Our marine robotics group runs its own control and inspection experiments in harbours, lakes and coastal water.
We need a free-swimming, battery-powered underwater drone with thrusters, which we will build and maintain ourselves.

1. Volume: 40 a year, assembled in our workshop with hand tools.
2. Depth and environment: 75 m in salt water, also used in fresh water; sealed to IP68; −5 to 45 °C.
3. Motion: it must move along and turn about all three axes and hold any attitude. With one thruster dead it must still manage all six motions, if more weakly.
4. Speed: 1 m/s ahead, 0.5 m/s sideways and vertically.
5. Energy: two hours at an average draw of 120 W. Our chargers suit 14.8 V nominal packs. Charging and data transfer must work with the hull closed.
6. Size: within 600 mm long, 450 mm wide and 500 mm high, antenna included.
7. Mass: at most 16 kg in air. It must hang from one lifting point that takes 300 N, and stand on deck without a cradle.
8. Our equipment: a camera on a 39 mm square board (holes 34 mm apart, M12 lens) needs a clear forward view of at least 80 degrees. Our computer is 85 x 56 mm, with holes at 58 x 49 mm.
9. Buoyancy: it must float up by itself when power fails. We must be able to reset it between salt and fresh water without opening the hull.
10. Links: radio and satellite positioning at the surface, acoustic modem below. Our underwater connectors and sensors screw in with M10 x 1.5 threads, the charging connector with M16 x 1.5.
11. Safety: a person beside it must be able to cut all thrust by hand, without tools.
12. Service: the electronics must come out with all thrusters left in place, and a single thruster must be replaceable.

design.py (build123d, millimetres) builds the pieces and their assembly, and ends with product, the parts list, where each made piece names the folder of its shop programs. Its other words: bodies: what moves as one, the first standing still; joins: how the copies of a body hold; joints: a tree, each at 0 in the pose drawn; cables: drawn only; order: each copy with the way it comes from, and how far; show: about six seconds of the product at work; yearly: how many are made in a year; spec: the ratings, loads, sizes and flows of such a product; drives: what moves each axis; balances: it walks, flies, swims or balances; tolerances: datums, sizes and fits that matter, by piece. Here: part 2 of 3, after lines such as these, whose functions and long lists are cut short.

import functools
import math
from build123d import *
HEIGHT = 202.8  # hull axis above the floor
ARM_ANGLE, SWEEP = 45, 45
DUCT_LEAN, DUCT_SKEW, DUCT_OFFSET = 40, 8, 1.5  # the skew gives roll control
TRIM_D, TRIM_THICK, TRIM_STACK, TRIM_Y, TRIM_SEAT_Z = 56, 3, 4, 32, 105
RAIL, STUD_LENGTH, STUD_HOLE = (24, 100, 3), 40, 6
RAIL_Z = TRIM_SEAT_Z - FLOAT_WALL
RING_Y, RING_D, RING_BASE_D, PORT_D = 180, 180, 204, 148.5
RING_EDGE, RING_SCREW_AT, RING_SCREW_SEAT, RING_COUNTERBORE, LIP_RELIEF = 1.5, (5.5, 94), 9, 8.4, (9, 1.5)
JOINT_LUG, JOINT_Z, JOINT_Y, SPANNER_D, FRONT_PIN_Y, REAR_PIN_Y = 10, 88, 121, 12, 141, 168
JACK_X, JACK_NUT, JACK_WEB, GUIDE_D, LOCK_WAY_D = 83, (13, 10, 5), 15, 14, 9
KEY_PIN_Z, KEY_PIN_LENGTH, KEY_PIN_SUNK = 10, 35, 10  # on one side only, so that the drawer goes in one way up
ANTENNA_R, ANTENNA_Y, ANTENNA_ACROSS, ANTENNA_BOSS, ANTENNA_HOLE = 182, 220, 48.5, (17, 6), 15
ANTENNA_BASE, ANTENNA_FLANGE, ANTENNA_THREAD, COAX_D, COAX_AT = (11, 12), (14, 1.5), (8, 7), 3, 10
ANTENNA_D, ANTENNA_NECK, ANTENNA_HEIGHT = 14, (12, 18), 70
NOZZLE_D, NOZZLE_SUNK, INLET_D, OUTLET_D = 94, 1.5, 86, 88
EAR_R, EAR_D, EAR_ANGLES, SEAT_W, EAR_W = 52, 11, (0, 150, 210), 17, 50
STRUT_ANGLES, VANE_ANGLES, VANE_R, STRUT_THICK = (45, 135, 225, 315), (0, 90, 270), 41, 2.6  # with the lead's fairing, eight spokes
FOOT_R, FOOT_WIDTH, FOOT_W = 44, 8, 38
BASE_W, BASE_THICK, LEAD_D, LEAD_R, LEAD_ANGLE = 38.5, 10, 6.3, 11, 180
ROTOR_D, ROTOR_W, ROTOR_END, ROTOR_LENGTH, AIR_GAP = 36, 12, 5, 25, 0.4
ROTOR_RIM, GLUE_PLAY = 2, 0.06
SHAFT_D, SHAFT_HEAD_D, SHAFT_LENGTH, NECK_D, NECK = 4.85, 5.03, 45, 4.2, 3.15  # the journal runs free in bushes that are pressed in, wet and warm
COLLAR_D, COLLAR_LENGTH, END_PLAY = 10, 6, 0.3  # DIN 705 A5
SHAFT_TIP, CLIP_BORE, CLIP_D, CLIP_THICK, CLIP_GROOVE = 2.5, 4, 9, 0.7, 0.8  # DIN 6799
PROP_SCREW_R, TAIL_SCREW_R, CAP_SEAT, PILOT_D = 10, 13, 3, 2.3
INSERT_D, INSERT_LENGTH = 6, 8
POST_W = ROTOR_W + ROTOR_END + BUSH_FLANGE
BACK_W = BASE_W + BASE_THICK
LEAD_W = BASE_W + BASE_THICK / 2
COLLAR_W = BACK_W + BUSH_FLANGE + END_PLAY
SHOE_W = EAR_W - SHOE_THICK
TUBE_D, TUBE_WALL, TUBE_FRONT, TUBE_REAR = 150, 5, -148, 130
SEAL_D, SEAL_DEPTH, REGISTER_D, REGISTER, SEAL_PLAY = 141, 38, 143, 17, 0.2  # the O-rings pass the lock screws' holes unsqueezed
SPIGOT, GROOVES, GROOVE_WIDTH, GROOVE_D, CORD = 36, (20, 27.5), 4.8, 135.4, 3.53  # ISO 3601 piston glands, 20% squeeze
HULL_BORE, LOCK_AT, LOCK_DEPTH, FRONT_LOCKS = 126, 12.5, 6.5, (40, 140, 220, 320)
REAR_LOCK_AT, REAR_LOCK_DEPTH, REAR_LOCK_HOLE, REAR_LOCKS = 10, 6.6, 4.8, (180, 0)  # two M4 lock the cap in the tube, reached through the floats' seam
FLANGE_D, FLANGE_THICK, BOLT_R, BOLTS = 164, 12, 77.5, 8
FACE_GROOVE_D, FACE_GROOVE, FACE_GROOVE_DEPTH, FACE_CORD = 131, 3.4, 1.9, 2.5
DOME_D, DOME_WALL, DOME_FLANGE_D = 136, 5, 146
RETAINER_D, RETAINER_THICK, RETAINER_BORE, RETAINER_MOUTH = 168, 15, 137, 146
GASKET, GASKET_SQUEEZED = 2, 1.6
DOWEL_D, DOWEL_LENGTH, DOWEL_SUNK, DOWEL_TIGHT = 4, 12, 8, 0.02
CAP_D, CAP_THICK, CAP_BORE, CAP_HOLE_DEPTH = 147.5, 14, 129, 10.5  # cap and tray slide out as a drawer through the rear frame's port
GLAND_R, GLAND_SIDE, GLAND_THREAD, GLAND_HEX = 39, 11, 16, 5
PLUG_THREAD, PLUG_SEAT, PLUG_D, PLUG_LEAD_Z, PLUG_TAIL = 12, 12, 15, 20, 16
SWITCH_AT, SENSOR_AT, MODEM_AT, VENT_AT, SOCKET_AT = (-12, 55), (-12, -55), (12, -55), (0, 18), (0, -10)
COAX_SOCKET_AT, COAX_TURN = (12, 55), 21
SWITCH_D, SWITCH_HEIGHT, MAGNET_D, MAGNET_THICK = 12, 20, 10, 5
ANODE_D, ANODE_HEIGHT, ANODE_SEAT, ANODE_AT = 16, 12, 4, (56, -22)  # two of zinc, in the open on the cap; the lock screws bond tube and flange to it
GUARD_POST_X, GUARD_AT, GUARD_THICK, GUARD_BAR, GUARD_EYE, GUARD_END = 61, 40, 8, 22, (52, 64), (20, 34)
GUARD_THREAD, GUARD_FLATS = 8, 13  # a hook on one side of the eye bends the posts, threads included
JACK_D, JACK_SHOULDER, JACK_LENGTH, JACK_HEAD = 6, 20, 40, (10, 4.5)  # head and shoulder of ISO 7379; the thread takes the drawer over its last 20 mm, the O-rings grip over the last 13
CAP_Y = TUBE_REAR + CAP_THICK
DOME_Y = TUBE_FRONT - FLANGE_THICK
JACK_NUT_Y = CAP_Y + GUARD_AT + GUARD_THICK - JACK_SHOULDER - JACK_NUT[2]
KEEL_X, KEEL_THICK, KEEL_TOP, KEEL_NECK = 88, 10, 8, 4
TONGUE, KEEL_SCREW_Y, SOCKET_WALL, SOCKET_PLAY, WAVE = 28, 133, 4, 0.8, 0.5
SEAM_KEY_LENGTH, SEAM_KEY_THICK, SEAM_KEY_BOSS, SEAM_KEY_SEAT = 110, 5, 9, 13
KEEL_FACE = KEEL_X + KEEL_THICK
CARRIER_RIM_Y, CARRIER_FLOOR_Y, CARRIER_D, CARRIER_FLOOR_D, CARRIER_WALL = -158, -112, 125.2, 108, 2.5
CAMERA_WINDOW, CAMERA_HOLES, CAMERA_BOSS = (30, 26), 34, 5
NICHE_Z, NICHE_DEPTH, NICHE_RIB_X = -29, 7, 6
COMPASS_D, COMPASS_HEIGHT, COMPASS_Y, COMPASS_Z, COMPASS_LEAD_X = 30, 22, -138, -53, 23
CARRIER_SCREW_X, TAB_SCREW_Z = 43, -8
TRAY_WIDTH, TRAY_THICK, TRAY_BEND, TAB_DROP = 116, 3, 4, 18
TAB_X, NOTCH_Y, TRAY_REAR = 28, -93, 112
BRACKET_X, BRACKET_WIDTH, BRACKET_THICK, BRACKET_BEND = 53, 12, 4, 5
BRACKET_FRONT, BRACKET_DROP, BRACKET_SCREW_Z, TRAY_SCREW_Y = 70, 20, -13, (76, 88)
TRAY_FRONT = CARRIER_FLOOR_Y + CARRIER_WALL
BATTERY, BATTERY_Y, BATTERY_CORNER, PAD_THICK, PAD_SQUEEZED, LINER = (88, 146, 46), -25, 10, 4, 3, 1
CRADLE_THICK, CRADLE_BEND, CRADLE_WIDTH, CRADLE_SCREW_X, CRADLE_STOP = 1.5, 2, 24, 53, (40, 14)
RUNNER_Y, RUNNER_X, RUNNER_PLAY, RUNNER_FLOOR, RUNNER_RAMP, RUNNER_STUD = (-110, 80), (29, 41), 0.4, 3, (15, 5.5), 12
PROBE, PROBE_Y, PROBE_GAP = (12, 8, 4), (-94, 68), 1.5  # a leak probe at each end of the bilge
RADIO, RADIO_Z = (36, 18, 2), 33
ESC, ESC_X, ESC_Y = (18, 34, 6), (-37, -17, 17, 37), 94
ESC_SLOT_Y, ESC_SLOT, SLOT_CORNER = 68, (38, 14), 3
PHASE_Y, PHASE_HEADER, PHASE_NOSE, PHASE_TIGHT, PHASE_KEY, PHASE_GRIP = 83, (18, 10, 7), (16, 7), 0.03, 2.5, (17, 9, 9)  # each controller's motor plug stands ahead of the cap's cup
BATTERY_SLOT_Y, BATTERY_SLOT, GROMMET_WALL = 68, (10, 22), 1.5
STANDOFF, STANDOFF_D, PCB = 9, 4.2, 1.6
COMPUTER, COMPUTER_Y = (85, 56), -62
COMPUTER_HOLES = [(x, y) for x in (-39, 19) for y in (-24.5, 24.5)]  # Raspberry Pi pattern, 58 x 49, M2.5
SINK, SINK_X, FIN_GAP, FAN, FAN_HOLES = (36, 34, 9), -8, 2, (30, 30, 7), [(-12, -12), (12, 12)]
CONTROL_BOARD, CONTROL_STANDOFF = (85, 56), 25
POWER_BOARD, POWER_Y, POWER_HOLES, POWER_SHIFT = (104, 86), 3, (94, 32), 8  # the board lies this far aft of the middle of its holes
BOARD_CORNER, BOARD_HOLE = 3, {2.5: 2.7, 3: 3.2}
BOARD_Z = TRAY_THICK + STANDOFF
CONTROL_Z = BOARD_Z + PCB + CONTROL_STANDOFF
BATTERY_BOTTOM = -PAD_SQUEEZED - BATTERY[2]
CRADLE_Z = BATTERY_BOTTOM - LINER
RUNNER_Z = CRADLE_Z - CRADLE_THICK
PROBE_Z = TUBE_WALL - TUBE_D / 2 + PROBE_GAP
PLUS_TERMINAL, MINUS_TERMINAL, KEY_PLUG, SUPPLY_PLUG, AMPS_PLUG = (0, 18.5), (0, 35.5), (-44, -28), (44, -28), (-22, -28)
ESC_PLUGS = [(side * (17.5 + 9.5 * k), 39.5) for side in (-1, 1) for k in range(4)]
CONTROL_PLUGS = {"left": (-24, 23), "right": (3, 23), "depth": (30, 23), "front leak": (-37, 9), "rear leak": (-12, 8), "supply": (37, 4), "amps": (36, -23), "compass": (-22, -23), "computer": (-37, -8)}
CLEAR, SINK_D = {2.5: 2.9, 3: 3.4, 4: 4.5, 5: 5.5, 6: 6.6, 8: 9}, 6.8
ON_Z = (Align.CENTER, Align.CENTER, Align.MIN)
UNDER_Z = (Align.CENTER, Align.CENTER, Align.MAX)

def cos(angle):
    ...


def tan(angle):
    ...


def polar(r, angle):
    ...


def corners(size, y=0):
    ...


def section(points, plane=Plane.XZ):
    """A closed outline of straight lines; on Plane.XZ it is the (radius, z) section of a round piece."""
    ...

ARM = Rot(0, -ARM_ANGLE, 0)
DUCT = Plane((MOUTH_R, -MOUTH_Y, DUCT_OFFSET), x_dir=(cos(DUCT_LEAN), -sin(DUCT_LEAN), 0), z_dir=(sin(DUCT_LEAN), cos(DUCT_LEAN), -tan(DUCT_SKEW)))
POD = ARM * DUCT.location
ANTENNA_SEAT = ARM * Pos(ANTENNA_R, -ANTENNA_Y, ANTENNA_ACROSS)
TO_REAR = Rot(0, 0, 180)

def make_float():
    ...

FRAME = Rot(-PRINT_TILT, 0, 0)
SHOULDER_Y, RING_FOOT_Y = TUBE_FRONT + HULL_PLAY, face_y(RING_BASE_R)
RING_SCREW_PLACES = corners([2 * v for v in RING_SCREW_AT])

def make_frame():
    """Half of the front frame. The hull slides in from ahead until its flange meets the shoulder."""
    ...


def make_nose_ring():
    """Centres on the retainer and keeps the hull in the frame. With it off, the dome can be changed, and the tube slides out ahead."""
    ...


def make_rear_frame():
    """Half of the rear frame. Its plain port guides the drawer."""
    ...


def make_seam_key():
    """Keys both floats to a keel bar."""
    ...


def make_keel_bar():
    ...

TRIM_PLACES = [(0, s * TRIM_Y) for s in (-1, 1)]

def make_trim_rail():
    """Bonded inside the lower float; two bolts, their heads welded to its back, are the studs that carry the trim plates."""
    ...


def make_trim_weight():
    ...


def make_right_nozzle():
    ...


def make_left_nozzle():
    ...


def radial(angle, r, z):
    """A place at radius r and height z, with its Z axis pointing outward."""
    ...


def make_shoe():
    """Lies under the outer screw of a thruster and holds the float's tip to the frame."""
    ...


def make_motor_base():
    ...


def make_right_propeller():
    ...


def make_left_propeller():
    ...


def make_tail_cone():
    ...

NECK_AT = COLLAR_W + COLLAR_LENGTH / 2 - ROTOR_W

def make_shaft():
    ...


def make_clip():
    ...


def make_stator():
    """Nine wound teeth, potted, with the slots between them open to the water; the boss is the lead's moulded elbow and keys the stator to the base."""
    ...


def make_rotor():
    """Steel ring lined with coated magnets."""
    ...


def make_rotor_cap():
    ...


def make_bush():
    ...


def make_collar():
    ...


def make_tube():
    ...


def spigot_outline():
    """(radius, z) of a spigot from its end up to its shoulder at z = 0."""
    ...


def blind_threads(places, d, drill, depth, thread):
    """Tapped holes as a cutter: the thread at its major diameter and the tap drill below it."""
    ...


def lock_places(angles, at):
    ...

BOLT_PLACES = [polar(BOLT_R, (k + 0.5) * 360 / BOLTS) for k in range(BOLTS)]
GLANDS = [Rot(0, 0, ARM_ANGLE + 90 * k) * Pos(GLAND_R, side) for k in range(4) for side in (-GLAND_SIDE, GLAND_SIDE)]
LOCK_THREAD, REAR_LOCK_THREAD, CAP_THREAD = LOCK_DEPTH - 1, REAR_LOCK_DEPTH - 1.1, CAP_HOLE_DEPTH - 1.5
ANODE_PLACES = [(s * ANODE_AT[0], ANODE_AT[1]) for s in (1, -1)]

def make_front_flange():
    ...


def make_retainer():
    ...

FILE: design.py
def make_dome():
    with BuildPart() as dome:
        Sphere(DOME_D / 2, arc_size1=0, align=ON_Z)
        Cylinder(DOME_FLANGE_D / 2, DOME_WALL, align=ON_Z)
        Sphere(DOME_D / 2 - DOME_WALL, mode=Mode.SUBTRACT)
    return dome.part


def make_gasket():
    with BuildPart() as gasket:
        Cylinder(DOME_FLANGE_D / 2, GASKET, align=ON_Z)
        Hole(RETAINER_BORE / 2)
    return gasket.part


CAP_PORTS = [*[tuple(gland.position)[:2] for gland in GLANDS], SWITCH_AT, COAX_SOCKET_AT, SENSOR_AT, MODEM_AT, VENT_AT]


def cap_bore():
    """(radius, z) from the mouth of the cup to its floor; the wall is thicker under the lock screws."""
    mouth, bore = CAP_BORE / 2, HULL_BORE / 2
    return [(mouth + 0.5, -SPIGOT), (mouth, 0.5 - SPIGOT), (mouth, -REGISTER), (bore, mouth - bore - REGISTER), (bore, 0)]


def make_rear_cap():
    r = CAP_D / 2
    with BuildPart() as cap:
        revolve(section([(0, 0), *cap_bore()[::-1], *spigot_outline(), (r - 0.3, 0), (r, 0.3), (r, CAP_THICK - 1), (r - 1, CAP_THICK), (0, CAP_THICK)]), Axis.Z)
        # M10 x 1.5 for thruster sockets, switch, antenna socket, sensor, modem and vent; M16 x 1.5 for the charge socket
        with Locations(CAP_PORTS):
            Hole(5)
        with Locations(SOCKET_AT):
            Hole(8)
        add(blind_threads([Pos(*p, CAP_THICK) for p in ANODE_PLACES], 3, 2.5, CAP_HOLE_DEPTH, CAP_THREAD), mode=Mode.SUBTRACT)
        add(blind_threads(lock_places(REAR_LOCKS, REAR_LOCK_AT), 4, 3.3, REAR_LOCK_DEPTH, REAR_LOCK_THREAD), mode=Mode.SUBTRACT)
        outside = [Pos(s * GUARD_POST_X, 0, CAP_THICK) for s in (1, -1)]
        inside = [Pos(s * BRACKET_X, BRACKET_SCREW_Z, 0) * Rot(180, 0, 0) for s in (1, -1)]
        add(blind_threads(outside, GUARD_THREAD, 6.8, CAP_HOLE_DEPTH, CAP_THREAD), mode=Mode.SUBTRACT)
        add(blind_threads(inside, 4, 3.3, CAP_HOLE_DEPTH, CAP_THREAD), mode=Mode.SUBTRACT)
    return cap.part


GUARD_POSTS, JACKS, KEY_PIN_AT = [(s * GUARD_POST_X, 0) for s in (1, -1)], [(s * JACK_X, 0) for s in (1, -1)], (-JACK_X, KEY_PIN_Z)


def make_cable_guard():
    """Bridges the plugs. It is the drawer's handle and the lifting eye, and carries the jack screws."""
    with BuildPart() as guard:
        with BuildSketch():
            Rectangle(2 * JACK_X, GUARD_BAR)
            Circle(GUARD_EYE[1] / 2)
            with Locations(JACKS):
                RectangleRounded(*GUARD_END, 3)
            fillet([v for v in vertices() if abs(abs(v.Y) - GUARD_BAR / 2) < 0.01], 1.5)
            Circle(GUARD_EYE[0] / 2, mode=Mode.SUBTRACT)
        extrude(amount=GUARD_THICK)
        for places, d in ((GUARD_POSTS, CLEAR[GUARD_THREAD]), (JACKS, CLEAR[JACK_D]), ([KEY_PIN_AT], CLEAR[5])):
            with Locations(places):
                Hole(d / 2)
    return guard.part


def make_jack_screw():
    """Its head draws the drawer in until its shoulder stops on the nut, so that tightening puts no load on the frames; the clip in its groove draws it out."""
    with BuildPart() as jack:
        Cylinder(JACK_HEAD[0] / 2, JACK_HEAD[1], align=ON_Z)
        Cylinder(JACK_D / 2, JACK_SHOULDER, align=UNDER_Z)
        Cylinder(2.5, JACK_LENGTH, align=UNDER_Z)
        chamfer([jack.edges().sort_by(Axis.Z)[k] for k in (0, -1)], 0.6)
        extrude(hexagon(3, JACK_HEAD[1]), amount=-2.5, mode=Mode.SUBTRACT)
        # Groove for the clip, and the thread's relief
        for top, width in ((-GUARD_THICK - END_PLAY, CLIP_GROOVE), (-JACK_SHOULDER, 1)):
            revolve(section([(CLIP_BORE / 2, top), (JACK_D, top), (JACK_D, top - width), (CLIP_BORE / 2, top - width)]), Axis.Z, mode=Mode.SUBTRACT)
    return jack.part


def make_jack_nut():
    """A tapped plate: it spreads a jack screw's pull over the resin, and is its stop."""
    return slab(JACK_NUT, 1, [(0, 0)], 5)


def make_anode():
    with BuildPart() as anode:
        Cylinder(ANODE_D / 2, ANODE_HEIGHT, align=ON_Z)
        fillet(anode.edges().sort_by(Axis.Z)[-1], 2)
        with Locations((0, 0, ANODE_HEIGHT)):
            CounterBoreHole(CLEAR[3] / 2, 3.5, ANODE_HEIGHT - ANODE_SEAT)
    return anode.part


def bulkhead(thread, flats, d, height):
    """A bought fitting that screws into the rear cap, with an O-ring under its hexagon."""
    with BuildPart() as fitting:
        Cylinder(thread / 2, GLAND_THREAD, align=UNDER_Z)
        with BuildSketch():
            RegularPolygon(flats / 2, 6, major_radius=False)
        extrude(amount=GLAND_HEX)
        Cylinder(d / 2, height, align=ON_Z)
        chamfer(fitting.edges().sort_by(Axis.Z)[-1], 0.5)
    return fitting.part


def make_plug(lead_d):
    """Moulded on the lead of a thruster or of the antenna, with its tail along +X."""
    with BuildPart() as plug:
        with Locations((0, 0, GLAND_HEX + 0.5)):
            Cylinder(PLUG_D / 2, 9, align=ON_Z)
            Cylinder(PLUG_THREAD / 2 + 0.5, PLUG_LEAD_Z, align=ON_Z)
        fillet(plug.edges().sort_by(Axis.Z)[-1], 3)
        with Locations(radial(0, 0, PLUG_LEAD_Z)):
            Cylinder(lead_d / 2 + 1.3, PLUG_TAIL, align=ON_Z)
        Cylinder(PLUG_THREAD / 2, PLUG_SEAT, align=ON_Z, mode=Mode.SUBTRACT)
    return plug.part


def make_antenna_base():
    """Potted coaxial socket; its flange seats on the rear frame's boss."""
    with BuildPart() as base:
        Cylinder(ANTENNA_BASE[0] / 2, ANTENNA_BASE[1], align=UNDER_Z)
        chamfer(base.edges().sort_by(Axis.Z)[0], 0.8)
        Cylinder(ANTENNA_FLANGE[0] / 2, ANTENNA_FLANGE[1], align=ON_Z)
        with Locations((0, 0, ANTENNA_FLANGE[1])):
            Hole(ANTENNA_THREAD[0] / 2, ANTENNA_THREAD[1] + 1.5)
    return base.part


def make_antenna():
    """Its neck screws into the base through the float's wall; the rubber stub swivels upright, and lies down when it is knocked."""
    with BuildPart() as antenna:
        with Locations(Pos(0, 0, ANTENNA_NECK[1]) * Rot(0, ARM_ANGLE, 0) * Pos(0, 0, -ANTENNA_D / 2)):
            Cylinder(ANTENNA_D / 2, ANTENNA_HEIGHT + ANTENNA_D / 2, align=ON_Z)
        fillet(antenna.edges().filter_by(GeomType.CIRCLE), 5)
        Cylinder(ANTENNA_NECK[0] / 2, ANTENNA_NECK[1], align=ON_Z)
        Cylinder(ANTENNA_THREAD[0] / 2, ANTENNA_THREAD[1], align=UNDER_Z)
    return antenna.part


def make_stop_key():
    """Holds the reed switch shut; pulled off, it cuts the motors' power."""
    cup, pocket = SWITCH_D / 2 + 0.4, MAGNET_D / 2 + 0.2
    with BuildPart() as key:
        revolve(section([(cup + 0.6, -10), (cup, -9), (cup, 0), (pocket, 0), (pocket, MAGNET_THICK), (0, MAGNET_THICK), (0, 9), (7.5, 9), (9, 7), (9, -10)]), Axis.Z)
        with BuildSketch(Plane.XZ):
            with Locations((0, 21)):
                SlotOverall(32, 14, rotation=90)
            with Locations((0, 30)):
                Circle(3, mode=Mode.SUBTRACT)
            Rectangle(20, 16, mode=Mode.SUBTRACT)
        extrude(amount=3, both=True)
    return key.part


# ---------------------------------------------------------------- inside the hull
def make_camera_carrier():
    """Z points forward from the front of the floor. Its two rings bear in the front flange and hold up the tray's nose."""
    rim, floor, depth, wall = CARRIER_D / 2, CARRIER_FLOOR_D / 2, CARRIER_FLOOR_Y - CARRIER_RIM_Y, CARRIER_WALL
    with BuildPart() as bowl:
        Cone(floor, rim - 2, depth, align=ON_Z)
        # Pad for the compass
        with Locations((0, COMPASS_Z, CARRIER_FLOOR_Y - COMPASS_Y)):
            Box(CARRIER_D, rim, COMPASS_D - 6, align=(Align.CENTER, Align.MAX, Align.CENTER), mode=Mode.SUBTRACT)
    with BuildPart() as carrier:
        revolve(section([(0, depth), (rim - 0.5, depth), (rim, depth - 0.5), (rim, depth - 8), (floor + 4, 9), (rim - 0.5, 8.5), (rim, 8), (rim, 4), (floor + 2, -wall), (0, -wall)]), Axis.Z)
        add(bowl.part, mode=Mode.SUBTRACT)
        # Niche behind the compass, with its rib and the hole for the lead
        with BuildSketch():
            Circle(floor + 1.5)
            split(bisect_by=Plane.XZ.offset(-NICHE_Z - 2))
        extrude(amount=-NICHE_DEPTH - 2)
        with BuildSketch():
            Circle(floor - 0.5)
            split(bisect_by=Plane.XZ.offset(-NICHE_Z))
            with Locations((NICHE_RIB_X, 0)):
                Rectangle(4, CARRIER_D, mode=Mode.SUBTRACT)
        extrude(amount=-NICHE_DEPTH, mode=Mode.SUBTRACT)
        with Locations((-COMPASS_LEAD_X, NICHE_Z, -wall - 2.2)):
            Box(6, 8, 4, mode=Mode.SUBTRACT)
        # Camera window and bosses, and the screws into the tray
        with Locations([(*p, -wall) for p in corners((CAMERA_HOLES, CAMERA_HOLES))]):
            Cylinder(2.75, CAMERA_BOSS, align=UNDER_Z)
            with Locations((0, 0, 1)):
                Cylinder(0.85, CAMERA_BOSS + 1, align=UNDER_Z, mode=Mode.SUBTRACT)
        with BuildSketch():
            RectangleRounded(*CAMERA_WINDOW, 2)
            with Locations((CARRIER_SCREW_X, TAB_SCREW_Z), (-CARRIER_SCREW_X, TAB_SCREW_Z)):
                Circle(CLEAR[3] / 2)
        extrude(amount=-wall, mode=Mode.SUBTRACT)
    return carrier.part


def make_camera():
    """Board with an M12 x 0.5 lens in a square holder."""
    with BuildPart() as camera:
        Box(CAMERA_HOLES + 5, CAMERA_HOLES + 5, PCB, align=UNDER_Z)
        with Locations(corners((CAMERA_HOLES, CAMERA_HOLES))):
            Hole(1.2)
        with BuildSketch():
            RectangleRounded(22, 22, 3)
        extrude(amount=CAMERA_BOSS + CARRIER_WALL + 3)
        Cylinder(7, 17, align=ON_Z)
        with Locations((0, 0, 17)):
            Cone(3, 5.5, 1.5, align=UNDER_Z, mode=Mode.SUBTRACT)
    return camera.part


COMPUTER_PLACES, POWER_PLACES = [(x, COMPUTER_Y + y) for x, y in COMPUTER_HOLES], corners(POWER_HOLES, POWER_Y)
STOP_AT = CRADLE_BEND + 1
CRADLE_Y = [BATTERY_Y + s * ((BATTERY[1] - CRADLE_WIDTH) / 2 - STOP_AT + 0.6) for s in (-1, 1)]
STRAP_PLACES = [(s * CRADLE_SCREW_X, y) for y in CRADLE_Y for s in (-1, 1)]
TRAY_SLOTS = [((s * sum(ESC_X[2:]) / 2, ESC_SLOT_Y), ESC_SLOT) for s in (-1, 1)] + [((0, BATTERY_SLOT_Y), BATTERY_SLOT)]
TRAY_SCREW_PLACES = [(s * BRACKET_X, y) for y in TRAY_SCREW_Y for s in (-1, 1)]


def folded_down(free_end, corner, drop, width, t, bend):
    """A strip on z = 0 that runs along Y from its free end to a corner, where it is folded down."""
    inner = corner + math.copysign(t, free_end - corner)
    with BuildPart() as strip:
        with BuildSketch(Plane.YZ) as profile:
            with BuildLine():
                Polyline((free_end, 0), (free_end, t), (corner, t), (corner, -drop), (inner, -drop), (inner, 0), close=True)
            make_face()
            fillet(profile.vertices().sort_by_distance((corner, t))[0], bend + t)
            fillet(profile.vertices().sort_by_distance((inner, 0))[0], bend)
        extrude(amount=width / 2, both=True)
    return strip.part


def tray_openings():
    """The notch between the tabs, and slots for the leads."""
    with BuildSketch() as openings:
        for at, size in [((0, NOTCH_Y - 25), (2 * TAB_X, 50)), *TRAY_SLOTS]:
            with Locations(at):
                RectangleRounded(*size, SLOT_CORNER)
    return openings.sketch


def make_tray():
    """Carries boards, battery and camera carrier, and spreads the speed controllers' heat."""
    with BuildPart() as tray:
        add(folded_down(TRAY_REAR, TRAY_FRONT, TAB_DROP, TRAY_WIDTH, TRAY_THICK, TRAY_BEND))
        with BuildSketch():
            add(tray_openings())
            for places, d in ((COMPUTER_PLACES + POWER_PLACES, STANDOFF_D), (STRAP_PLACES, 3), (TRAY_SCREW_PLACES, CLEAR[3])):
                with Locations(places):
                    Circle(d / 2)
        extrude(amount=30, both=True, mode=Mode.SUBTRACT)
        with Locations([Pos(s * CARRIER_SCREW_X, TRAY_FRONT, TAB_SCREW_Z) * Rot(90, 0, 0) for s in (-1, 1)]):
            Hole(1.5, TRAY_THICK + 1)
    return tray.part


def make_tray_bracket():
    """Holds the tray to the rear cap, and leads its heat there."""
    t = BRACKET_THICK
    with BuildPart() as bracket:
        add(folded_down(BRACKET_FRONT, TUBE_REAR, BRACKET_DROP - t, BRACKET_WIDTH, t, BRACKET_BEND))
        with Locations([(0, y, t) for y in TRAY_SCREW_Y]):
            Hole(1.5, t + 1)
        with Locations(Pos(0, TUBE_REAR, BRACKET_SCREW_Z + t) * Rot(-90, 0, 0)):
            Hole(CLEAR[4] / 2, t + 1)
    return bracket.part


STRAP_X, STRAP_REACH = BATTERY[0] / 2 + 0.5, TRAY_WIDTH / 2 + 2


def make_battery_strap():
    t, x, z = CRADLE_THICK, STRAP_X, CRADLE_Z
    with BuildPart() as strap:
        with BuildSketch(Plane.XZ) as profile:
            Polygon((0, z), (0, z - t), (x + t, z - t), (x + t, -t), (STRAP_REACH, -t), (STRAP_REACH, 0), (x, 0), (x, z), align=None)
            at = lambda *places: [v for v in profile.vertices() if any(math.dist((v.X, v.Y), p) < 0.01 for p in places)]
            fillet(at((x + t, z - t), (x, 0)), CRADLE_BEND + t)
            fillet(at((x, z), (x + t, -t)), CRADLE_BEND)
            mirror(about=Plane.YZ)
        extrude(amount=CRADLE_WIDTH / 2, both=True)
        # Tab that stops the battery's end
        y, r = CRADLE_WIDTH / 2, CRADLE_BEND
        with BuildSketch(Plane.YZ) as profile:
            Polygon((y - 1, z), (y - 1, z - t), (y + STOP_AT + t, z - t), (y + STOP_AT + t, z + CRADLE_STOP[1]), (y + STOP_AT, z + CRADLE_STOP[1]), (y + STOP_AT, z), align=None)
            fillet(at((y + STOP_AT + t, z - t)), r + t)
            fillet(at((y + STOP_AT, z)), r)
        extrude(amount=CRADLE_STOP[0] / 2, both=True)
        with Locations((CRADLE_SCREW_X, 0), (-CRADLE_SCREW_X, 0)):
            Hole(CLEAR[3] / 2, 5)
        # Hole for the runner's stud
        with Locations((0, 0, z)):
            Hole(2, 5)
    return strap.part


PAD = (BATTERY[0] - 2 * BATTERY_CORNER, BATTERY[1] - 16)


def slab(size, corner, holes=(), hole=None):
    """A block with round upright edges and through holes, standing on z = 0."""
    with BuildPart() as block:
        with BuildSketch():
            RectangleRounded(*size[:2], corner)
            if holes:
                with Locations(holes):
                    Circle(hole / 2, mode=Mode.SUBTRACT)
        extrude(amount=size[2])
    return block.part


def make_battery_pad():
    return slab((*PAD, PAD_THICK), 4)


def make_strap_liner():
    """Keeps strap and stud off the battery's wrap."""
    return slab((PAD[0], CRADLE_WIDTH, LINER), 2)


def make_runner():
    """Two ramped skids under the battery straps: the drawer slides on them, and they keep its metal off the seal bore."""
    (front, rear), (inner, outer), (ramp, rise), r = RUNNER_Y, RUNNER_X, RUNNER_RAMP, TUBE_D / 2 - TUBE_WALL - RUNNER_PLAY
    with BuildPart() as runner:
        with BuildSketch(Plane.XY.offset(RUNNER_Z)):
            Polygon((inner, front), (inner + 4, front), (outer, front + ramp), (outer, rear - ramp), (inner + 4, rear), (inner, rear), align=None)
            mirror(about=Plane.YZ)
        extrude(amount=-15)
        # Two cross plates, each with a hole for its stud and a foot for a leak probe
        for stud, probe in zip(CRADLE_Y, PROBE_Y):
            with Locations((0, (stud + probe) / 2, RUNNER_Z)):
                Box(2 * inner + 2, abs(stud - probe) + PROBE[1] + 4, RUNNER_FLOOR, align=UNDER_Z)
            with Locations((0, probe, RUNNER_Z)):
                Box(PROBE[0] + 2, PROBE[1] + 2, RUNNER_Z - PROBE_Z - PROBE[2], align=UNDER_Z)
            with Locations((0, stud, RUNNER_Z)):
                Hole(CLEAR[4] / 2 + 0.25, RUNNER_FLOOR + 1)
        revolve(section([(0, front), (r - rise, front), (r, front + ramp), (r, rear - ramp), (r - rise, rear), (0, rear)], Plane.XY), Axis.Y, mode=Mode.INTERSECT)
    return runner.part


def make_grommet():
    """Lines the slot that the battery's leads pass."""
    grown = lambda by: (BATTERY_SLOT[0] + 2 * by, BATTERY_SLOT[1] + 2 * by, SLOT_CORNER + by)
    with BuildPart() as grommet:
        for by, z, height in ((GROMMET_WALL, -GROMMET_WALL, GROMMET_WALL), (0, 0, TRAY_THICK), (GROMMET_WALL, TRAY_THICK, GROMMET_WALL)):
            with BuildSketch(Plane.XY.offset(z)):
                RectangleRounded(*grown(by))
                RectangleRounded(*grown(-GROMMET_WALL), mode=Mode.SUBTRACT)
            extrude(amount=height)
    return grommet.part


def phase_nose(z, tight=0):
    """The outline that a motor plug and its header share; two cut corners key it."""
    with BuildSketch(Plane.XY.offset(z)) as nose:
        Rectangle(*[side + tight for side in PHASE_NOSE])
        chamfer(nose.vertices().group_by(Axis.Y)[-1], PHASE_KEY)
    return nose.sketch


def make_speed_controller():
    """Supply and pulse leads leave its front end; the three phases come out at the header."""
    with BuildPart() as controller:
        add(slab(ESC, 1))
        with Locations((0, PHASE_Y - ESC_Y, ESC[2])):
            add(slab(PHASE_HEADER, 1))
        extrude(Pos(0, PHASE_Y - ESC_Y) * phase_nose(ESC[2]), amount=PHASE_HEADER[2], mode=Mode.SUBTRACT)
    return controller.part


def make_phase_plug():
    """The crimped contacts of a thruster socket's wires pass the cap's port, and then latch into this housing."""
    with BuildPart() as plug:
        add(slab(PHASE_GRIP, 1))
        extrude(phase_nose(0, PHASE_TIGHT), amount=0.5 - PHASE_HEADER[2])
        chamfer(plug.edges().group_by(Axis.Z)[0], 0.5)
    return plug.part


def make_power_board():
    with BuildPart() as board:
        with Locations((0, POWER_SHIFT)):
            add(slab((*POWER_BOARD, PCB), BOARD_CORNER))
        with Locations(corners(POWER_HOLES)):
            Hole(BOARD_HOLE[3] / 2)
    return board.part


def make_control_board():
    return slab((*CONTROL_BOARD, PCB), BOARD_CORNER, COMPUTER_HOLES, BOARD_HOLE[2.5])


def make_battery():
    with BuildPart() as battery:
        Box(*BATTERY, align=ON_Z)
        fillet(battery.edges().filter_by(Axis.Y), BATTERY_CORNER)
        fillet([e for end in battery.faces().filter_by(Axis.Y) for e in end.edges()], 3)
    return battery.part


def make_computer():
    with BuildPart() as computer:
        add(slab((*COMPUTER, PCB), BOARD_CORNER, COMPUTER_HOLES, BOARD_HOLE[2.5]))
        # Heat sink, tapped for the fan
        with Locations((SINK_X, 0, PCB)):
            Box(*SINK, align=ON_Z)
            with Locations([(k * 3.2, 0, 2) for k in (-5, -2.5, -1.5, -0.5, 0.5, 1.5, 2.5, 5)]):
                Box(FIN_GAP, *SINK[1:], align=ON_Z, mode=Mode.SUBTRACT)
            with Locations([(*p, SINK[2]) for p in FAN_HOLES]):
                Hole(1.25, SINK[2] - 2)
        with Locations([(33, y, PCB) for y in (-18, 0, 18)]):
            Box(19, 15, 15, align=ON_Z)
    return computer.part


def make_fan():
    """Blows down through the heat sink, and stirs the hull's air past the speed controllers to the wall."""
    with BuildPart() as fan:
        add(slab(FAN, 2, FAN_HOLES, CLEAR[2.5]))
        Hole(FAN[0] / 2 - 1)
        Cylinder(7, FAN[2] - 1, align=ON_Z)
        with PolarLocations(0, 2, 0, 180):
            Box(FAN[0] - 1, 2, 1.5, align=ON_Z)
    return fan.part


# ---------------------------------------------------------------- standard parts
def hexagon(flats, z=0):
    with BuildSketch(Plane.XY.offset(z)) as sketch:
        RegularPolygon(flats / 2, 6, major_radius=False)
    return sketch.sketch


@functools.cache
def screw(kind, d, length):
    """A screw with a cap, button, countersunk or pan head, or a set screw."""
    button = (0.95 if d < 6 else 0.875) * d
    head, key = {
        "cap": ([(0.75 * d + 0.5, 0), (0.75 * d + 0.5, 0.9 * d), (0.75 * d + 0.25, d), (0, d)], d - 0.5 if d == 3 else d - 1),
        "button": ([(button, 0), (button, 0.1 * d), (0.75 * d, 0.36 * d), (0.45 * d, 0.55 * d), (0, 0.55 * d)], d / 2 + (0.5 if d < 6 else 1)),
        "sunk": ([(d / 2, -0.62 * d), (1.12 * d, 0), (0, 0)], d / 2 + 0.5),
        "set": ([(d / 2, 0), (0, 0)], d / 2),
        "tapping": ([(0.95 * d, 0), (0.95 * d, 0.5 * d), (0.64 * d, 0.83 * d), (0, 0.83 * d)], d / 2 + 0.5),
    }[kind]
    shank = [(0, -length), (0.38 * d, -length), (d / 2, 0.12 * d - length)] + ([] if head[0][0] == d / 2 else [(d / 2, 0)])
    with BuildPart() as part:
        revolve(section(shank + head), Axis.Z)
        extrude(hexagon(key, head[-1][1]), amount=-0.4 * d, mode=Mode.SUBTRACT)
    return part.part


@functools.cache
def sleeve(d, bore, length):
    """A pin, washer, insert, standoff or magnet, standing on z = 0."""
    with BuildPart() as part:
        Cylinder(d / 2, length, align=ON_Z)
        if bore:
            Hole(bore / 2)
    return part.part


def make_lock_nut():
    with BuildPart() as nut:
        extrude(hexagon(7), amount=3.2)
        Cylinder(3.3, 5, align=ON_Z)
        Hole(2)
    return nut.part


def make_trim_stud():
    """ISO 4017 M4."""
    with BuildPart() as bolt:
        extrude(hexagon(7), amount=2.8)
        Cylinder(2, STUD_LENGTH, align=UNDER_Z)
        chamfer(bolt.edges().sort_by(Axis.Z)[0], 0.45)
    return bolt.part


def hexagon_spacer(flats, thread, length, stud, depth):
    with BuildPart() as spacer:
        extrude(hexagon(flats), amount=length)
        Cylinder(thread / 2, stud, align=UNDER_Z)
        with Locations((0, 0, length)):
            Hole(thread / 2, depth)
    return spacer.part


def o_ring(bore, cord):
    with BuildPart() as ring:
        Torus((bore + cord) / 2, cord / 2)
    return ring.part


# ---------------------------------------------------------------- places
HULL = Pos(0, 0, HEIGHT)
FLIP = Rot(180, 0, 0)


def ahead(y):
    """A place on the hull's axis with Z forward and Y up."""
    return HULL * Pos(0, y, 0) * Rot(90, 0, 0)


def astern(y):
    return HULL * Pos(0, y, 0) * Rot(90, 0, 0) * Rot(0, 180, 0)


def sideways(side, x, y, z=0):
    """A place with Z pointing out to the right (1) or the left (-1)."""
    return HULL * Pos(side * x, y, z) * Rot(0, side * 90, 0)


# Thrusters 1 to 4 have right nozzles and left-handed propellers, 5 to 8 the opposite: each motor's reaction adds to the roll that its duct's skew gives. Signs: right, front, top.
ARMS = [(1, 1, 1), (-1, 1, -1), (-1, -1, 1), (1, -1, -1), (-1, 1, 1), (1, 1, -1), (1, -1, 1), (-1, -1, -1)]


def mirrored(vector, signs):
    return Vector(*(v * s for v, s in zip(vector, signs)))


PODS = [HULL * Plane(mirrored(Plane(POD).origin, s), x_dir=mirrored(Plane(POD).x_dir, s), z_dir=mirrored(Plane(POD).z_dir, s)).location for s in ARMS]
HALVES = [HULL * Rot(0, 0, end) * Rot(0, side, 0) for end in (0, 180) for side in (0, 180)]
JOINTS = [half * Pos(0, -JOINT_Y, JOINT_Z) * Rot(0, 90, 0) for half in HALVES]
KEELS = [HULL * Plane((x, 0, 0), x_dir=(0, 1, 0), z_dir=(1, 0, 0)).location for x in (KEEL_X, -KEEL_FACE)]
FRONT, REAR, CAP = ahead(TUBE_FRONT), astern(TUBE_REAR), astern(CAP_Y)
LOCKS = [FRONT * radial(a, TUBE_D / 2, -LOCK_AT) for a in FRONT_LOCKS]
CAP_LOCKS = [REAR * radial(a, TUBE_D / 2, -REAR_LOCK_AT) for a in REAR_LOCKS]
ANODES = [CAP * Pos(*p) for p in ANODE_PLACES]
ANTENNA, COAX_SOCKET = HULL * TO_REAR * ANTENNA_SEAT, CAP * Pos(*COAX_SOCKET_AT)
GUARD, BELLY, COOLER = CAP * Pos(0, 0, GUARD_AT), HULL * FLIP, HULL * Pos(SINK_X, COMPUTER_Y, BOARD_Z + PCB + SINK[2])
KEEL_SCREWS = [sideways(s, KEEL_FACE + SOCKET_WALL, end * KEEL_SCREW_Y) for end in (-1, 1) for s in (1, -1)]
CAMERA = ahead(TRAY_FRONT + CAMERA_BOSS)
ESC_PLACES = [HULL * Pos(x, ESC_Y, z) * Rot(0, turn, 0) for z, turn in ((TRAY_THICK, 0), (0, 180)) for x in ESC_X]

if __name__ == "__main__":
    frame, float_, key, keel, weight, bracket = make_frame(), make_float(), make_seam_key(), make_keel_bar(), make_trim_weight(), make_tray_bracket()
    right_nozzle, left_nozzle, right_propeller, left_propeller = make_right_nozzle(), make_left_nozzle(), make_right_propeller(), make_left_propeller()
    base, stator, rotor, rotor_cap, shaft = make_motor_base(), make_stator(), make_rotor(), make_rotor_cap(), make_shaft()
    bush, collar, clip, tail, shoe, plug = make_bush(), make_collar(), make_clip(), make_tail_cone(), make_shoe(), make_plug(LEAD_D)
    seal, socket, strap, esc, spacer, nut = o_ring(GROOVE_D, CORD), bulkhead(10, 16, PLUG_THREAD, PLUG_SEAT), make_battery_strap(), make_speed_controller(), hexagon_spacer(5, 2.5, CONTROL_STANDOFF, 6, 7), make_lock_nut()
    rear_frame, post, jack, jack_nut, anode, probe, liner = make_rear_frame(), hexagon_spacer(GUARD_FLATS, GUARD_THREAD, GUARD_AT, 8, 10), make_jack_screw(), make_jack_nut(), make_anode(), slab(PROBE, 1), make_strap_liner()
    m3, short_m3, m4, pin, washer = screw("button", 3, 8), screw("button", 3, 6), screw("button", 4, 10), sleeve(DOWEL_D, 0, DOWEL_LENGTH), sleeve(9, 4.3, 0.8)
    phase_plug, stud, insert = make_phase_plug(), make_trim_stud(), sleeve(INSERT_D, 4, INSERT_LENGTH)
    assembly = Compound(children=[
        ahead(TUBE_REAR) * make_tube(),  # Pressure tube-1
        FRONT * make_front_flange(),  # Front flange-1
        REAR * make_rear_cap(),  # Rear cap-1
        *[end * Pos(0, 0, -z - GROOVE_WIDTH / 2) * seal for end in (FRONT, REAR) for z in GROOVES],  # Hull O-ring
        *[lock * m3 for lock in LOCKS],  # Lock screw
        *[lock * screw("cap", 4, 8) for lock in CAP_LOCKS],  # Cap lock screw

        *[place * anode for place in ANODES],  # Anode
        *[place * Pos(0, 0, ANODE_SEAT) * screw("button", 3, 12) for place in ANODES],  # Anode screw
        *[FRONT * radial(a, FLANGE_D / 2 - DOWEL_SUNK, FLANGE_THICK / 2) * pin for a in (0, 180)],  # Flange dowel
        ahead(DOME_Y + FACE_GROOVE_DEPTH / 2) * o_ring(FACE_GROOVE_D, FACE_CORD),  # Dome O-ring-1
        ahead(DOME_Y) * make_dome(),  # Dome window-1
        ahead(DOME_Y - DOME_WALL) * make_gasket(),  # Dome gasket-1
        ahead(DOME_Y) * make_retainer(),  # Dome retainer-1
        *[ahead(DOME_Y - RETAINER_THICK + 0.04) * Pos(*p) * screw("sunk", 3, 25) for p in BOLT_PLACES],  # Retainer screw
        *[CAP * gland * socket for gland in GLANDS],  # Thruster socket
        *[CAP * gland * plug for gland in GLANDS],  # Thruster plug
        COAX_SOCKET * socket,  # Antenna socket-1
        COAX_SOCKET * Rot(0, 0, COAX_TURN) * make_plug(COAX_D),  # Antenna plug-1
        CAP * Pos(*SWITCH_AT) * bulkhead(10, 16, SWITCH_D, SWITCH_HEIGHT),  # Stop switch-1
        CAP * Pos(*SWITCH_AT, SWITCH_HEIGHT) * make_stop_key(),  # Stop key-1
        CAP * Pos(*SWITCH_AT, SWITCH_HEIGHT) * sleeve(MAGNET_D, 0, MAGNET_THICK),  # Key magnet-1
        CAP * Pos(*SENSOR_AT) * bulkhead(10, 16, 13, 12),  # Depth sensor-1
        CAP * Pos(*MODEM_AT) * bulkhead(10, 16, 16, 48),  # Acoustic modem-1
        CAP * Pos(*VENT_AT) * bulkhead(10, 16, 15, 24),  # Vent valve-1
        CAP * Pos(*SOCKET_AT) * bulkhead(16, 22, 21, 38),  # Charge socket-1
        *[CAP * Pos(*p) * post for p in GUARD_POSTS],  # Guard post
        GUARD * make_cable_guard(),  # Cable guard-1
        *[GUARD * Pos(*p, GUARD_THICK) * screw("button", GUARD_THREAD, 16) for p in GUARD_POSTS],  # Guard screw
        *[GUARD * Pos(*p, GUARD_THICK) * jack for p in JACKS],  # Jack screw
        *[GUARD * Pos(*p, -END_PLAY - CLIP_GROOVE) * Rot(0, 0, turn) * clip for p, turn in zip(JACKS, (180, 0))],  # Jack clip
        *[astern(JACK_NUT_Y) * Pos(*p) * jack_nut for p in JACKS],  # Jack nut
        astern(RING_Y - KEY_PIN_SUNK) * Pos(*KEY_PIN_AT) * sleeve(DOWEL_D, 0, KEY_PIN_LENGTH),  # Key pin-1
        HULL * make_tray(),  # Tray-1
        *[HULL * Pos(s * BRACKET_X, 0, -BRACKET_THICK) * bracket for s in (1, -1)],  # Tray bracket
        *[ahead(TUBE_REAR - BRACKET_THICK) * Pos(s * BRACKET_X, BRACKET_SCREW_Z) * m4 for s in (1, -1)],  # Bracket screw
        *[HULL * Pos(*p, TRAY_THICK) * m3 for p in TRAY_SCREW_PLACES],  # Tray screw
        *[HULL * Pos(*p) * sleeve(STANDOFF_D, 3, BOARD_Z) for p in POWER_PLACES],  # Standoff
        *[HULL * Pos(*p) * sleeve(STANDOFF_D, 2.5, BOARD_Z) for p in COMPUTER_PLACES],  # Computer standoff
        HULL * Pos(0, BATTERY_SLOT_Y) * make_grommet(),  # Grommet-1
        HULL * Pos(0, BATTERY_Y, -PAD_THICK) * make_battery_pad(),  # Battery pad-1
        HULL * Pos(0, BATTERY_Y, BATTERY_BOTTOM) * make_battery(),  # Battery-1
        *[HULL * Pos(0, y) * Rot(0, 0, turn) * strap for y, turn in zip(CRADLE_Y, (180, 0))],  # Battery strap
        *[HULL * Pos(*p, -CRADLE_THICK) * FLIP * short_m3 for p in STRAP_PLACES],  # Strap screw
        HULL * make_runner(),  # Drawer runner-1
        *[HULL * Pos(0, y, CRADLE_Z) * FLIP * sleeve(4, 0, RUNNER_STUD) for y in CRADLE_Y],  # Runner stud
        *[HULL * Pos(0, y, CRADLE_Z) * liner for y in CRADLE_Y],  # Strap liner
        *[HULL * Pos(0, y, RUNNER_Z - RUNNER_FLOOR) * FLIP * nut for y in CRADLE_Y],  # Runner nut
        *[HULL * Pos(0, y, PROBE_Z) * probe for y in PROBE_Y],  # Leak probe
        *[place * esc for place in ESC_PLACES],  # Speed controller
        *[place * Pos(0, PHASE_Y - ESC_Y, ESC[2] + PHASE_HEADER[2]) * phase_plug for place in ESC_PLACES],  # Phase plug
        HULL * Pos(0, POWER_Y, BOARD_Z) * make_power_board(),  # Power board-1
        HULL * Pos(0, COMPUTER_Y, BOARD_Z) * make_computer(),  # Computer-1
        COOLER * make_fan(),  # Cooling fan-1
        *[COOLER * Pos(*p, FAN[2]) * screw("button", 2.5, 12) for p in FAN_HOLES],  # Fan screw
        *[HULL * Pos(*p, BOARD_Z + PCB) * spacer for p in COMPUTER_PLACES],  # Board spacer
        HULL * Pos(0, COMPUTER_Y, CONTROL_Z) * make_control_board(),  # Control board-1
        *[HULL * Pos(*p, CONTROL_Z + PCB) * screw("button", 2.5, 6) for p in COMPUTER_PLACES],  # Spacer screw
        *[HULL * Pos(*p, BOARD_Z + PCB) * short_m3 for p in POWER_PLACES],  # Board screw
        ahead(CARRIER_FLOOR_Y) * make_camera_carrier(),  # Camera carrier-1
        *[ahead(CARRIER_FLOOR_Y) * Pos(s * CARRIER_SCREW_X, TAB_SCREW_Z) * short_m3 for s in (1, -1)],  # Carrier screw
        CAMERA * make_camera(),  # Camera-1
        *[CAMERA * Pos(*p, -PCB) * FLIP * screw("tapping", 2.2, 6.5) for p in corners((CAMERA_HOLES, CAMERA_HOLES))],  # Camera screw
        HULL * Pos(0, COMPASS_Y, COMPASS_Z) * sleeve(COMPASS_D, 0, COMPASS_HEIGHT),  # Compass-1
        ahead(TRAY_FRONT + RADIO[2]) * Pos(0, RADIO_Z) * slab(RADIO, 2),  # Radio module-1
        *[half * FRAME * frame for half in HALVES[:2]],  # Frame half
        *[half * FRAME * rear_frame for half in HALVES[2:]],  # Rear frame half
        *[half * Pos(-DOWEL_LENGTH / 2, -y, JOINT_Z) * Rot(0, 90, 0) * pin for halves, y in ((HALVES[:2], FRONT_PIN_Y), (HALVES[2:], REAR_PIN_Y)) for half in halves],  # Frame dowel
        *[joint * Pos(0, 0, JOINT_LUG + 0.8) * screw("cap", 4, 30) for joint in JOINTS],  # Frame bolt
        *[joint * Pos(0, 0, z) * washer for joint in JOINTS for z in (JOINT_LUG, -JOINT_LUG - 0.8)],  # Frame washer
        *[joint * Pos(0, 0, -JOINT_LUG - 0.8) * FLIP * nut for joint in JOINTS],  # Frame nut
        *[place * keel for place in KEELS],  # Keel bar
        *[place * sleeve(9, 4.3, WAVE) for place in KEEL_SCREWS],  # Spring washer
        *[place * Pos(0, 0, WAVE) * screw("button", 4, 25) for place in KEEL_SCREWS],  # Keel screw
        *[HULL * Rot(0, turn, 0) * float_ for turn in (0, 180)],  # Float
        BELLY * Pos(0, 0, RAIL_Z - RAIL[2]) * make_trim_rail(),  # Trim rail-1
        *[BELLY * Pos(*p, RAIL_Z - RAIL[2]) * FLIP * stud for p in TRIM_PLACES],  # Trim stud
        *[BELLY * Pos(*p, TRIM_SEAT_Z + k * TRIM_THICK) * weight for k in range(TRIM_STACK) for p in TRIM_PLACES],  # Trim weight
        *[BELLY * Pos(*p, TRIM_SEAT_Z + TRIM_STACK * TRIM_THICK) * nut for p in TRIM_PLACES],  # Trim nut
        *[HULL * Rot(0, turn, 0) * key for turn in (0, 180)],  # Seam key
        *[sideways(s, KEEL_FACE + SEAM_KEY_SEAT, 0) * screw("cap", 3, 20) for s in (1, -1)],  # Key screw
        *[pod * Pos(*polar(EAR_R, a), SEAT_W - INSERT_LENGTH) * insert for pod in PODS for a in EAR_ANGLES],  # Thread insert
        *[ahead(RING_FOOT_Y + INSERT_LENGTH) * Pos(*p) * insert for p in RING_SCREW_PLACES],  # Thread insert
        HULL * make_nose_ring(),  # Nose ring-1
        *[ahead(RING_FOOT_Y - RING_SCREW_SEAT) * Pos(*p) * screw("button", 4, 16) for p in RING_SCREW_PLACES],  # Ring screw
        ANTENNA * make_antenna_base(),  # Antenna base-1
        ANTENNA * Pos(0, 0, ANTENNA_FLANGE[1]) * make_antenna(),  # Antenna-1
        *[pod * right_nozzle for pod in PODS[:4]],  # Right nozzle
        *[pod * left_nozzle for pod in PODS[4:]],  # Left nozzle
        *[pod * base for pod in PODS],  # Motor base
        *[pod * radial(a, NOZZLE_D / 2, FOOT_W) * screw("sunk", 3, 10) for pod in PODS for a in STRUT_ANGLES],  # Strut screw
        *[pod * place * bush for pod in PODS for place in (Pos(0, 0, POST_W) * FLIP, Pos(0, 0, BACK_W))],  # Plain bearing
        *[pod * Pos(0, 0, BASE_W) * stator for pod in PODS],  # Motor stator
        *[pod * Pos(0, 0, ROTOR_W + ROTOR_RIM) * rotor for pod in PODS],  # Motor rotor
        *[pod * Pos(0, 0, ROTOR_W) * rotor_cap for pod in PODS],  # Rotor cap
        *[pod * Pos(0, 0, ROTOR_W) * shaft for pod in PODS],  # Motor shaft
        *[pod * Pos(0, 0, ROTOR_W - CLIP_THICK) * clip for pod in PODS],  # Shaft clip
        *[pod * Pos(0, 0, COLLAR_W) * collar for pod in PODS],  # Shaft collar
        *[pod * radial(0, NECK_D / 2 + 3, ROTOR_W + NECK_AT) * screw("set", 3, 3) for pod in PODS],  # Set screw
        *[pod * right_propeller for pod in PODS[4:]],  # Right propeller
        *[pod * left_propeller for pod in PODS[:4]],  # Left propeller
        *[pod * Pos(0, s * PROP_SCREW_R, ROTOR_W - CAP_SEAT - 0.5) * FLIP * m3 for pod in PODS for s in (1, -1)],  # Propeller screw
        *[pod * Pos(0, 0, BACK_W) * tail for pod in PODS],  # Tail cone
        *[pod * Pos(0, s * TAIL_SCREW_R, BACK_W + CAP_SEAT) * screw("tapping", 2.9, 9.5) for pod in PODS for s in (1, -1)],  # Cone screw
        *[pod * Pos(0, 0, SHOE_W) * shoe for pod in PODS],  # Clamp shoe
        *[pod * Pos(*polar(EAR_R, a), EAR_W) * screw("button", 4, 40) for pod in PODS for a in EAR_ANGLES],  # Thruster screw
    ])


# ---------------------------------------------------------------- wiring
def lead(d, points, finish="black rubber"):
    """A cable along straight runs between the points, with round bends of three diameters."""
    points, bend = [Vector(p) + Vector(0, 0, HEIGHT) for p in points], 3.05 * d
    way = [(points[0], (points[1] - points[0]).normalized())]
    for a, b, c in zip(points, points[1:], points[2:]):
        come, go = (b - a).normalized(), (c - b).normalized()
        half = come.get_angle(go) / 2
        way += [(b - come * bend * tan(half), come), (b + (go - come).normalized() * bend * (1 / cos(half) - 1), (come + go).normalized()), (b + go * bend * tan(half), go)][:: 1 if half > 15 else 2]
    way.append((points[-1], (points[-1] - points[-2]).normalized()))
    way = [w for w, after in zip(way, way[1:]) if (w[0] - after[0]).length > 1] + way[-1:]
    return {"d": d, "finish": finish, "through": [["hull", [round(v, 2) for v in p], [round(v, 3) for v in to]] for p, to in way]}


def arch(d, start, end, top, finish):
    return lead(d, [start, (*start[:2], top), (*end[:2], top), end], finish)


def thruster_leads(signs):
    """From the stator through its fairing, down the hollow arm, aft along the hull and round into its plug; inside, from the socket in a slack loop to its plug on a speed controller."""
    front = signs[1] > 0
    side, run = GLAND_SIDE if front else -GLAND_SIDE, TUBE_D / 2 + 2.8
    in_arm = lambda x: DUCT.from_local_coords((-x, 0, LEAD_W))
    out, top = in_arm(NOZZLE_D / 2 + 8), (CAP_Y + PLUG_LEAD_Z) * (1 if front else -1)
    way = [in_arm(LEAD_R + LEAD_D / 2 + 0.3), out, (run, out.Y + (out.X - run) * tan(DUCT_LEAN), side), (run, top, side), (GLAND_R + PLUG_TAIL, top, side), (GLAND_R, top, side)]
    *way, (x, _, z) = [mirrored((ARM * Pos(p)).position, signs) for p in way]
    plug_x, tall = min(ESC_X, key=lambda at: abs(at - x)), ESC[2] + PHASE_HEADER[2] + PHASE_GRIP[2]
    plug, crown = (plug_x, PHASE_Y, TRAY_THICK + tall if z > 0 else -tall), math.copysign(46 if abs(z) > abs(x) else 40, z)
    return [lead(LEAD_D, way), lead(4.2, [(x, INSIDE, z), (x, INSIDE - 7, z), (plug_x, PHASE_Y + 20, crown), *down_to(plug, crown)], "blue rubber")]


def antenna_leads():
    """Down the arm beside the nozzle, through the rear ring's channel and into its plug; inside, from the socket over the boards to the radio module."""
    in_arm = lambda r, y, across: (TO_REAR * ARM * Pos(r, -y, across)).position
    at_plug = lambda x, z: (HULL.inverse() * COAX_SOCKET * Rot(0, 0, COAX_TURN) * Pos(x, 0, z)).position
    start = ANTENNA_ACROSS - COAX_AT
    way = [in_arm(*p) for p in ((ANTENNA_R, ANTENNA_Y, start), (ANTENNA_R + 3, 202, start + 1), (176, 189, 47.5), (128, 140, 47.5), (104, 126, 17))]
    x, z = -COAX_SOCKET_AT[0], COAX_SOCKET_AT[1]
    return [
        lead(COAX_D, [*way, at_plug(33, -18), at_plug(33, PLUG_LEAD_Z), at_plug(0, PLUG_LEAD_Z)]),
        lead(1.8, [(x, INSIDE, z), (x, RISER_Y, z), (-8, 100, 60), (-8, NOTCH_Y - 4, 60), (-8, NOTCH_Y - 4, RADIO_Z), (-8, TRAY_FRONT + RADIO[2], RADIO_Z)]),
    ]


def controller_leads():
    """Supply and pulse leads of the speed controllers; those under the tray are reached through its slots."""
    for k, (plug_x, plug_y) in enumerate(ESC_PLUGS):
        side, upper = math.copysign(1, plug_x), k % 2
        x = side * ESC_X[2 + (k % 4 // 2 == upper)]
        plug, start = on_power((plug_x, plug_y)), on_control("right" if side > 0 else "left")
        start = (start[0] + side * (k % 4 * 2 - 3), *start[1:])
        end, z, way = ESC_Y - ESC[1] / 2, TRAY_THICK + ESC[2] / 2 if upper else -ESC[2] / 2, -side if upper else side
        for d, first, top, by, y, finish in ((4, plug, 42 if upper else 36, 5, end - 12.5, "red rubber"), (1.5, start, 52, 1, end - 6, "white plastic")):
            drop = (x + way * by, y)
            yield lead(d, [*down_to(first, top)[::-1], (*drop, top), (*drop, z), (drop[0], end, z)], finish)


def battery_leads():
    """Plus and minus, up through the grommet and over to their lugs on the power board."""
    for by, terminal, finish in ((2.75, PLUS_TERMINAL, "red rubber"), (-2.75, MINUS_TERMINAL, "black rubber")):
        y, low, top = BATTERY_SLOT_Y + 3.75 + by, -25 - by, 46 + by
        yield lead(5, [(0, BATTERY_END, low), (0, y, low), (0, y, top), *down_to(on_power(terminal), top)], finish)


def on_control(plug):
    return CONTROL_PLUGS[plug][0], COMPUTER_Y + CONTROL_PLUGS[plug][1], CONTROL_Z + PCB


def on_power(plug):
    return plug[0], POWER_Y + plug[1], POWER_TOP


def down_to(end, top):
    return [(*end[:2], top), end]


POWER_TOP, INSIDE, BATTERY_END = BOARD_Z + PCB, CAP_Y - GLAND_THREAD, BATTERY_Y + BATTERY[1] / 2
RISER_Y, NICHE_Y, SINK_Z = TRAY_REAR + 5, TRAY_FRONT + 2.2, BOARD_Z + PCB + 5

# Rails, drivers and leads:
# Battery rail, 14.8 V, 60 A: battery with its 80 A fuse, 8 AWG ETFE pair, sleeved ring lugs bolted to the power board's 85 A terminals J1 (plus, M4) and J13 (minus, M5).
#   The plus lug doesn't pass the M5 screw, so the pair can't be swapped. The battery's protection board cuts off at 70 A without any firmware, and keeps the leads dead until it is woken.
# Motor rail, 14.8 V, two banks: each has two 1 milliohm 2 W shunts side by side with their amplifier (J12 to the control board), and MOSFETs that are on while the stop key holds the reed switch shut (lead to J2); pulling the key cuts all eight drives.
#   The control board reads both banks and scales the thrust back to 40 A a bank and 60 A in all: two thrusters at 51 N, or all eight at 22 N.
#   Each drive has a 35 A fuse of its own, which only a shorted controller blows, an XT60 plug, a 14 AWG silicone pair and a 45 A speed controller, whose current limit gives 24 A (0.5 N m) for good and 38 A (0.8 N m) for half a second on reversing.
#   It drives one stator by a keyed phase plug (30 A), three wires, a bulkhead socket, a keyed plug (25 A lasting) and a 6.3 mm three-core lead. The motors have no brake and no encoder: the controllers read their back EMF.
# 5 V rail, 3 A: step-down converter on the power board, ahead of the switch, set to 5.17 V for the drop in plugs and tracks; J3 feeds the control board, which passes it on to computer and compass; fan and acoustic modem hang on the computer.
# 3.3 V rail, 0.3 A: regulator on the control board, for its microcontroller, the depth sensor (I2C) and both leak probes.
# The control board sends pulses to the speed controllers and stops them 0.5 s after the computer's last command. Camera and radio module hang on the computer.
# The antenna reaches the radio module by a coaxial lead, a plug and a bulkhead socket, and a second lead that snaps onto the module.
# The charge socket reaches the battery's protection board and the computer's Ethernet port; its blanking plug wakes the battery.
cables = [
    *[c for signs in ARMS for c in thruster_leads(signs)],
    *controller_leads(),
    *battery_leads(),
    *antenna_leads(),
    lead(2, [(-SWITCH_AT[0], INSIDE, SWITCH_AT[1]), (-SWITCH_AT[0], 90, SWITCH_AT[1]), (-20, 30, SWITCH_AT[1]), *down_to(on_power(KEY_PLUG), 44)]),
    arch(3, on_power(SUPPLY_PLUG), on_control("supply"), 50, "red rubber"),
    arch(2, on_power(AMPS_PLUG), on_control("amps"), 51, "white plastic"),
    lead(2, [(-SENSOR_AT[0], INSIDE, SENSOR_AT[1]), (-SENSOR_AT[0], RISER_Y, SENSOR_AT[1]), (6, RISER_Y, 58), *down_to(on_control("depth"), 58)]),
    lead(1.5, [(-PROBE[0] / 2, PROBE_Y[0], PROBE_Z + 3), (-13, PROBE_Y[0], PROBE_Z + 3), (-23, -101.5, -59), (-25, -100.5, -46), (-25, -100.5, 53), *down_to(on_control("front leak"), 53)]),
    lead(1.5, [(0, PROBE_Y[1] + PROBE[1] / 2, PROBE_Z + 2), (0, RUNNER_Y[1] - 2, PROBE_Z + 2), (0, RUNNER_Y[1] + 2, -50), (-28, RISER_Y, -50), (-28, RISER_Y, 50), *down_to(on_control("rear leak"), 57)]),
    lead(2, [(-MODEM_AT[0], INSIDE, MODEM_AT[1]), (-MODEM_AT[0], RISER_Y, MODEM_AT[1]), (-7, RISER_Y, 57), (29, -29, 57), (29, -29, SINK_Z + 5), (29, COMPUTER_Y + 25.5, SINK_Z + 5)]),
    lead(1.2, [(10, TRAY_FRONT + RADIO[2], RADIO_Z), (10, NOTCH_Y - 4, RADIO_Z), (14, COMPUTER_Y - 22, 25), (14, COMPUTER_Y - 22, POWER_TOP)]),
    lead(1.2, [(SINK_X + FAN[0] / 2, COMPUTER_Y, SINK_Z + 7), (16, COMPUTER_Y, SINK_Z + 7), (16, COMPUTER_Y, POWER_TOP)], "red rubber"),
    lead(2, [(0, COMPASS_Y + COMPASS_D / 2, -40), (0, NICHE_Y, -40), (-COMPASS_LEAD_X, NICHE_Y, -40), (-COMPASS_LEAD_X, NICHE_Y, 50), *down_to(on_control("compass"), 50)]),
    lead(2, [*down_to(on_control("computer"), 46.5)[::-1], (-50, on_control("computer")[1], 46.5), (-50, on_control("computer")[1], SINK_Z), (-26, on_control("computer")[1], SINK_Z)]),
    lead(1, [(0, TRAY_FRONT + CAMERA_BOSS + PCB, SINK_Z), (0, COMPUTER_Y - 17, SINK_Z)], "white plastic"),
    lead(3, [(5, INSIDE, SOCKET_AT[1] - 2), (7, BATTERY_END, SOCKET_AT[1] - 2)], "red rubber"),
    lead(2, [(-4, INSIDE, SOCKET_AT[1]), (-4, RISER_Y + 2, SOCKET_AT[1]), (-3, RISER_Y + 2, 57), (33, -25, 55), (33, -25, SINK_Z + 5), (33, COMPUTER_Y + 25.5, SINK_Z + 5)], "blue rubber"),
]


# ---------------------------------------------------------------- product
def named(piece, count, first=1):
    return [f"{piece}-{n}" for n in range(first, first + count)]


def of_pod(piece, n, count=1):
    """The copies of a piece in thruster n."""
    if piece == "nozzle":
        return [f"Right nozzle-{n}" if n <= 4 else f"Left nozzle-{n - 4}"]
    if piece == "propeller":
        return [f"Left propeller-{n}" if n <= 4 else f"Right propeller-{n - 4}"]
    return named(piece, count, (n - 1) * count + 1)


def half_of(n):
    right, front, _ = ARMS[n - 1]
    return {(1, 1): 1, (-1, 1): 2, (-1, -1): 3, (1, -1): 4}[right, front]


def frame_of(half):
    return f"Frame half-{half}" if half <= 2 else f"Rear frame half-{half - 2}"


def toward(place, sign=1):
    return [round(sign * v, 5) for v in Plane(place).z_dir]


def put(copies, way=None, travel=30):
    copies = [copies] if isinstance(copies, str) else copies
    return {"put": copies, **({"from": way, "travel": travel} if way else {})}


def female(d, pitch, start, end):
    return {"male": False, "d": d, "pitch": pitch, "from": list(start), "to": list(end)}


def male(d, pitch, start, end):
    return {**female(d, pitch, (0, 0, start), (0, 0, end)), "male": True}


def fitting(name, grams, thread=10, finish="black anodised aluminium", more=()):
    return {"bought": name, "material": "aluminium 6061-T6", "finish": finish, "grams": grams, "threads": [male(thread, 1.5, 0, -GLAND_THREAD), *more]}


def made(folder, material, finish, **more):
    return {"folder": folder, "material": material, "finish": finish, **more}


def stainless(name):
    return {"bought": name, "material": "stainless steel 316", "finish": "stainless steel"}
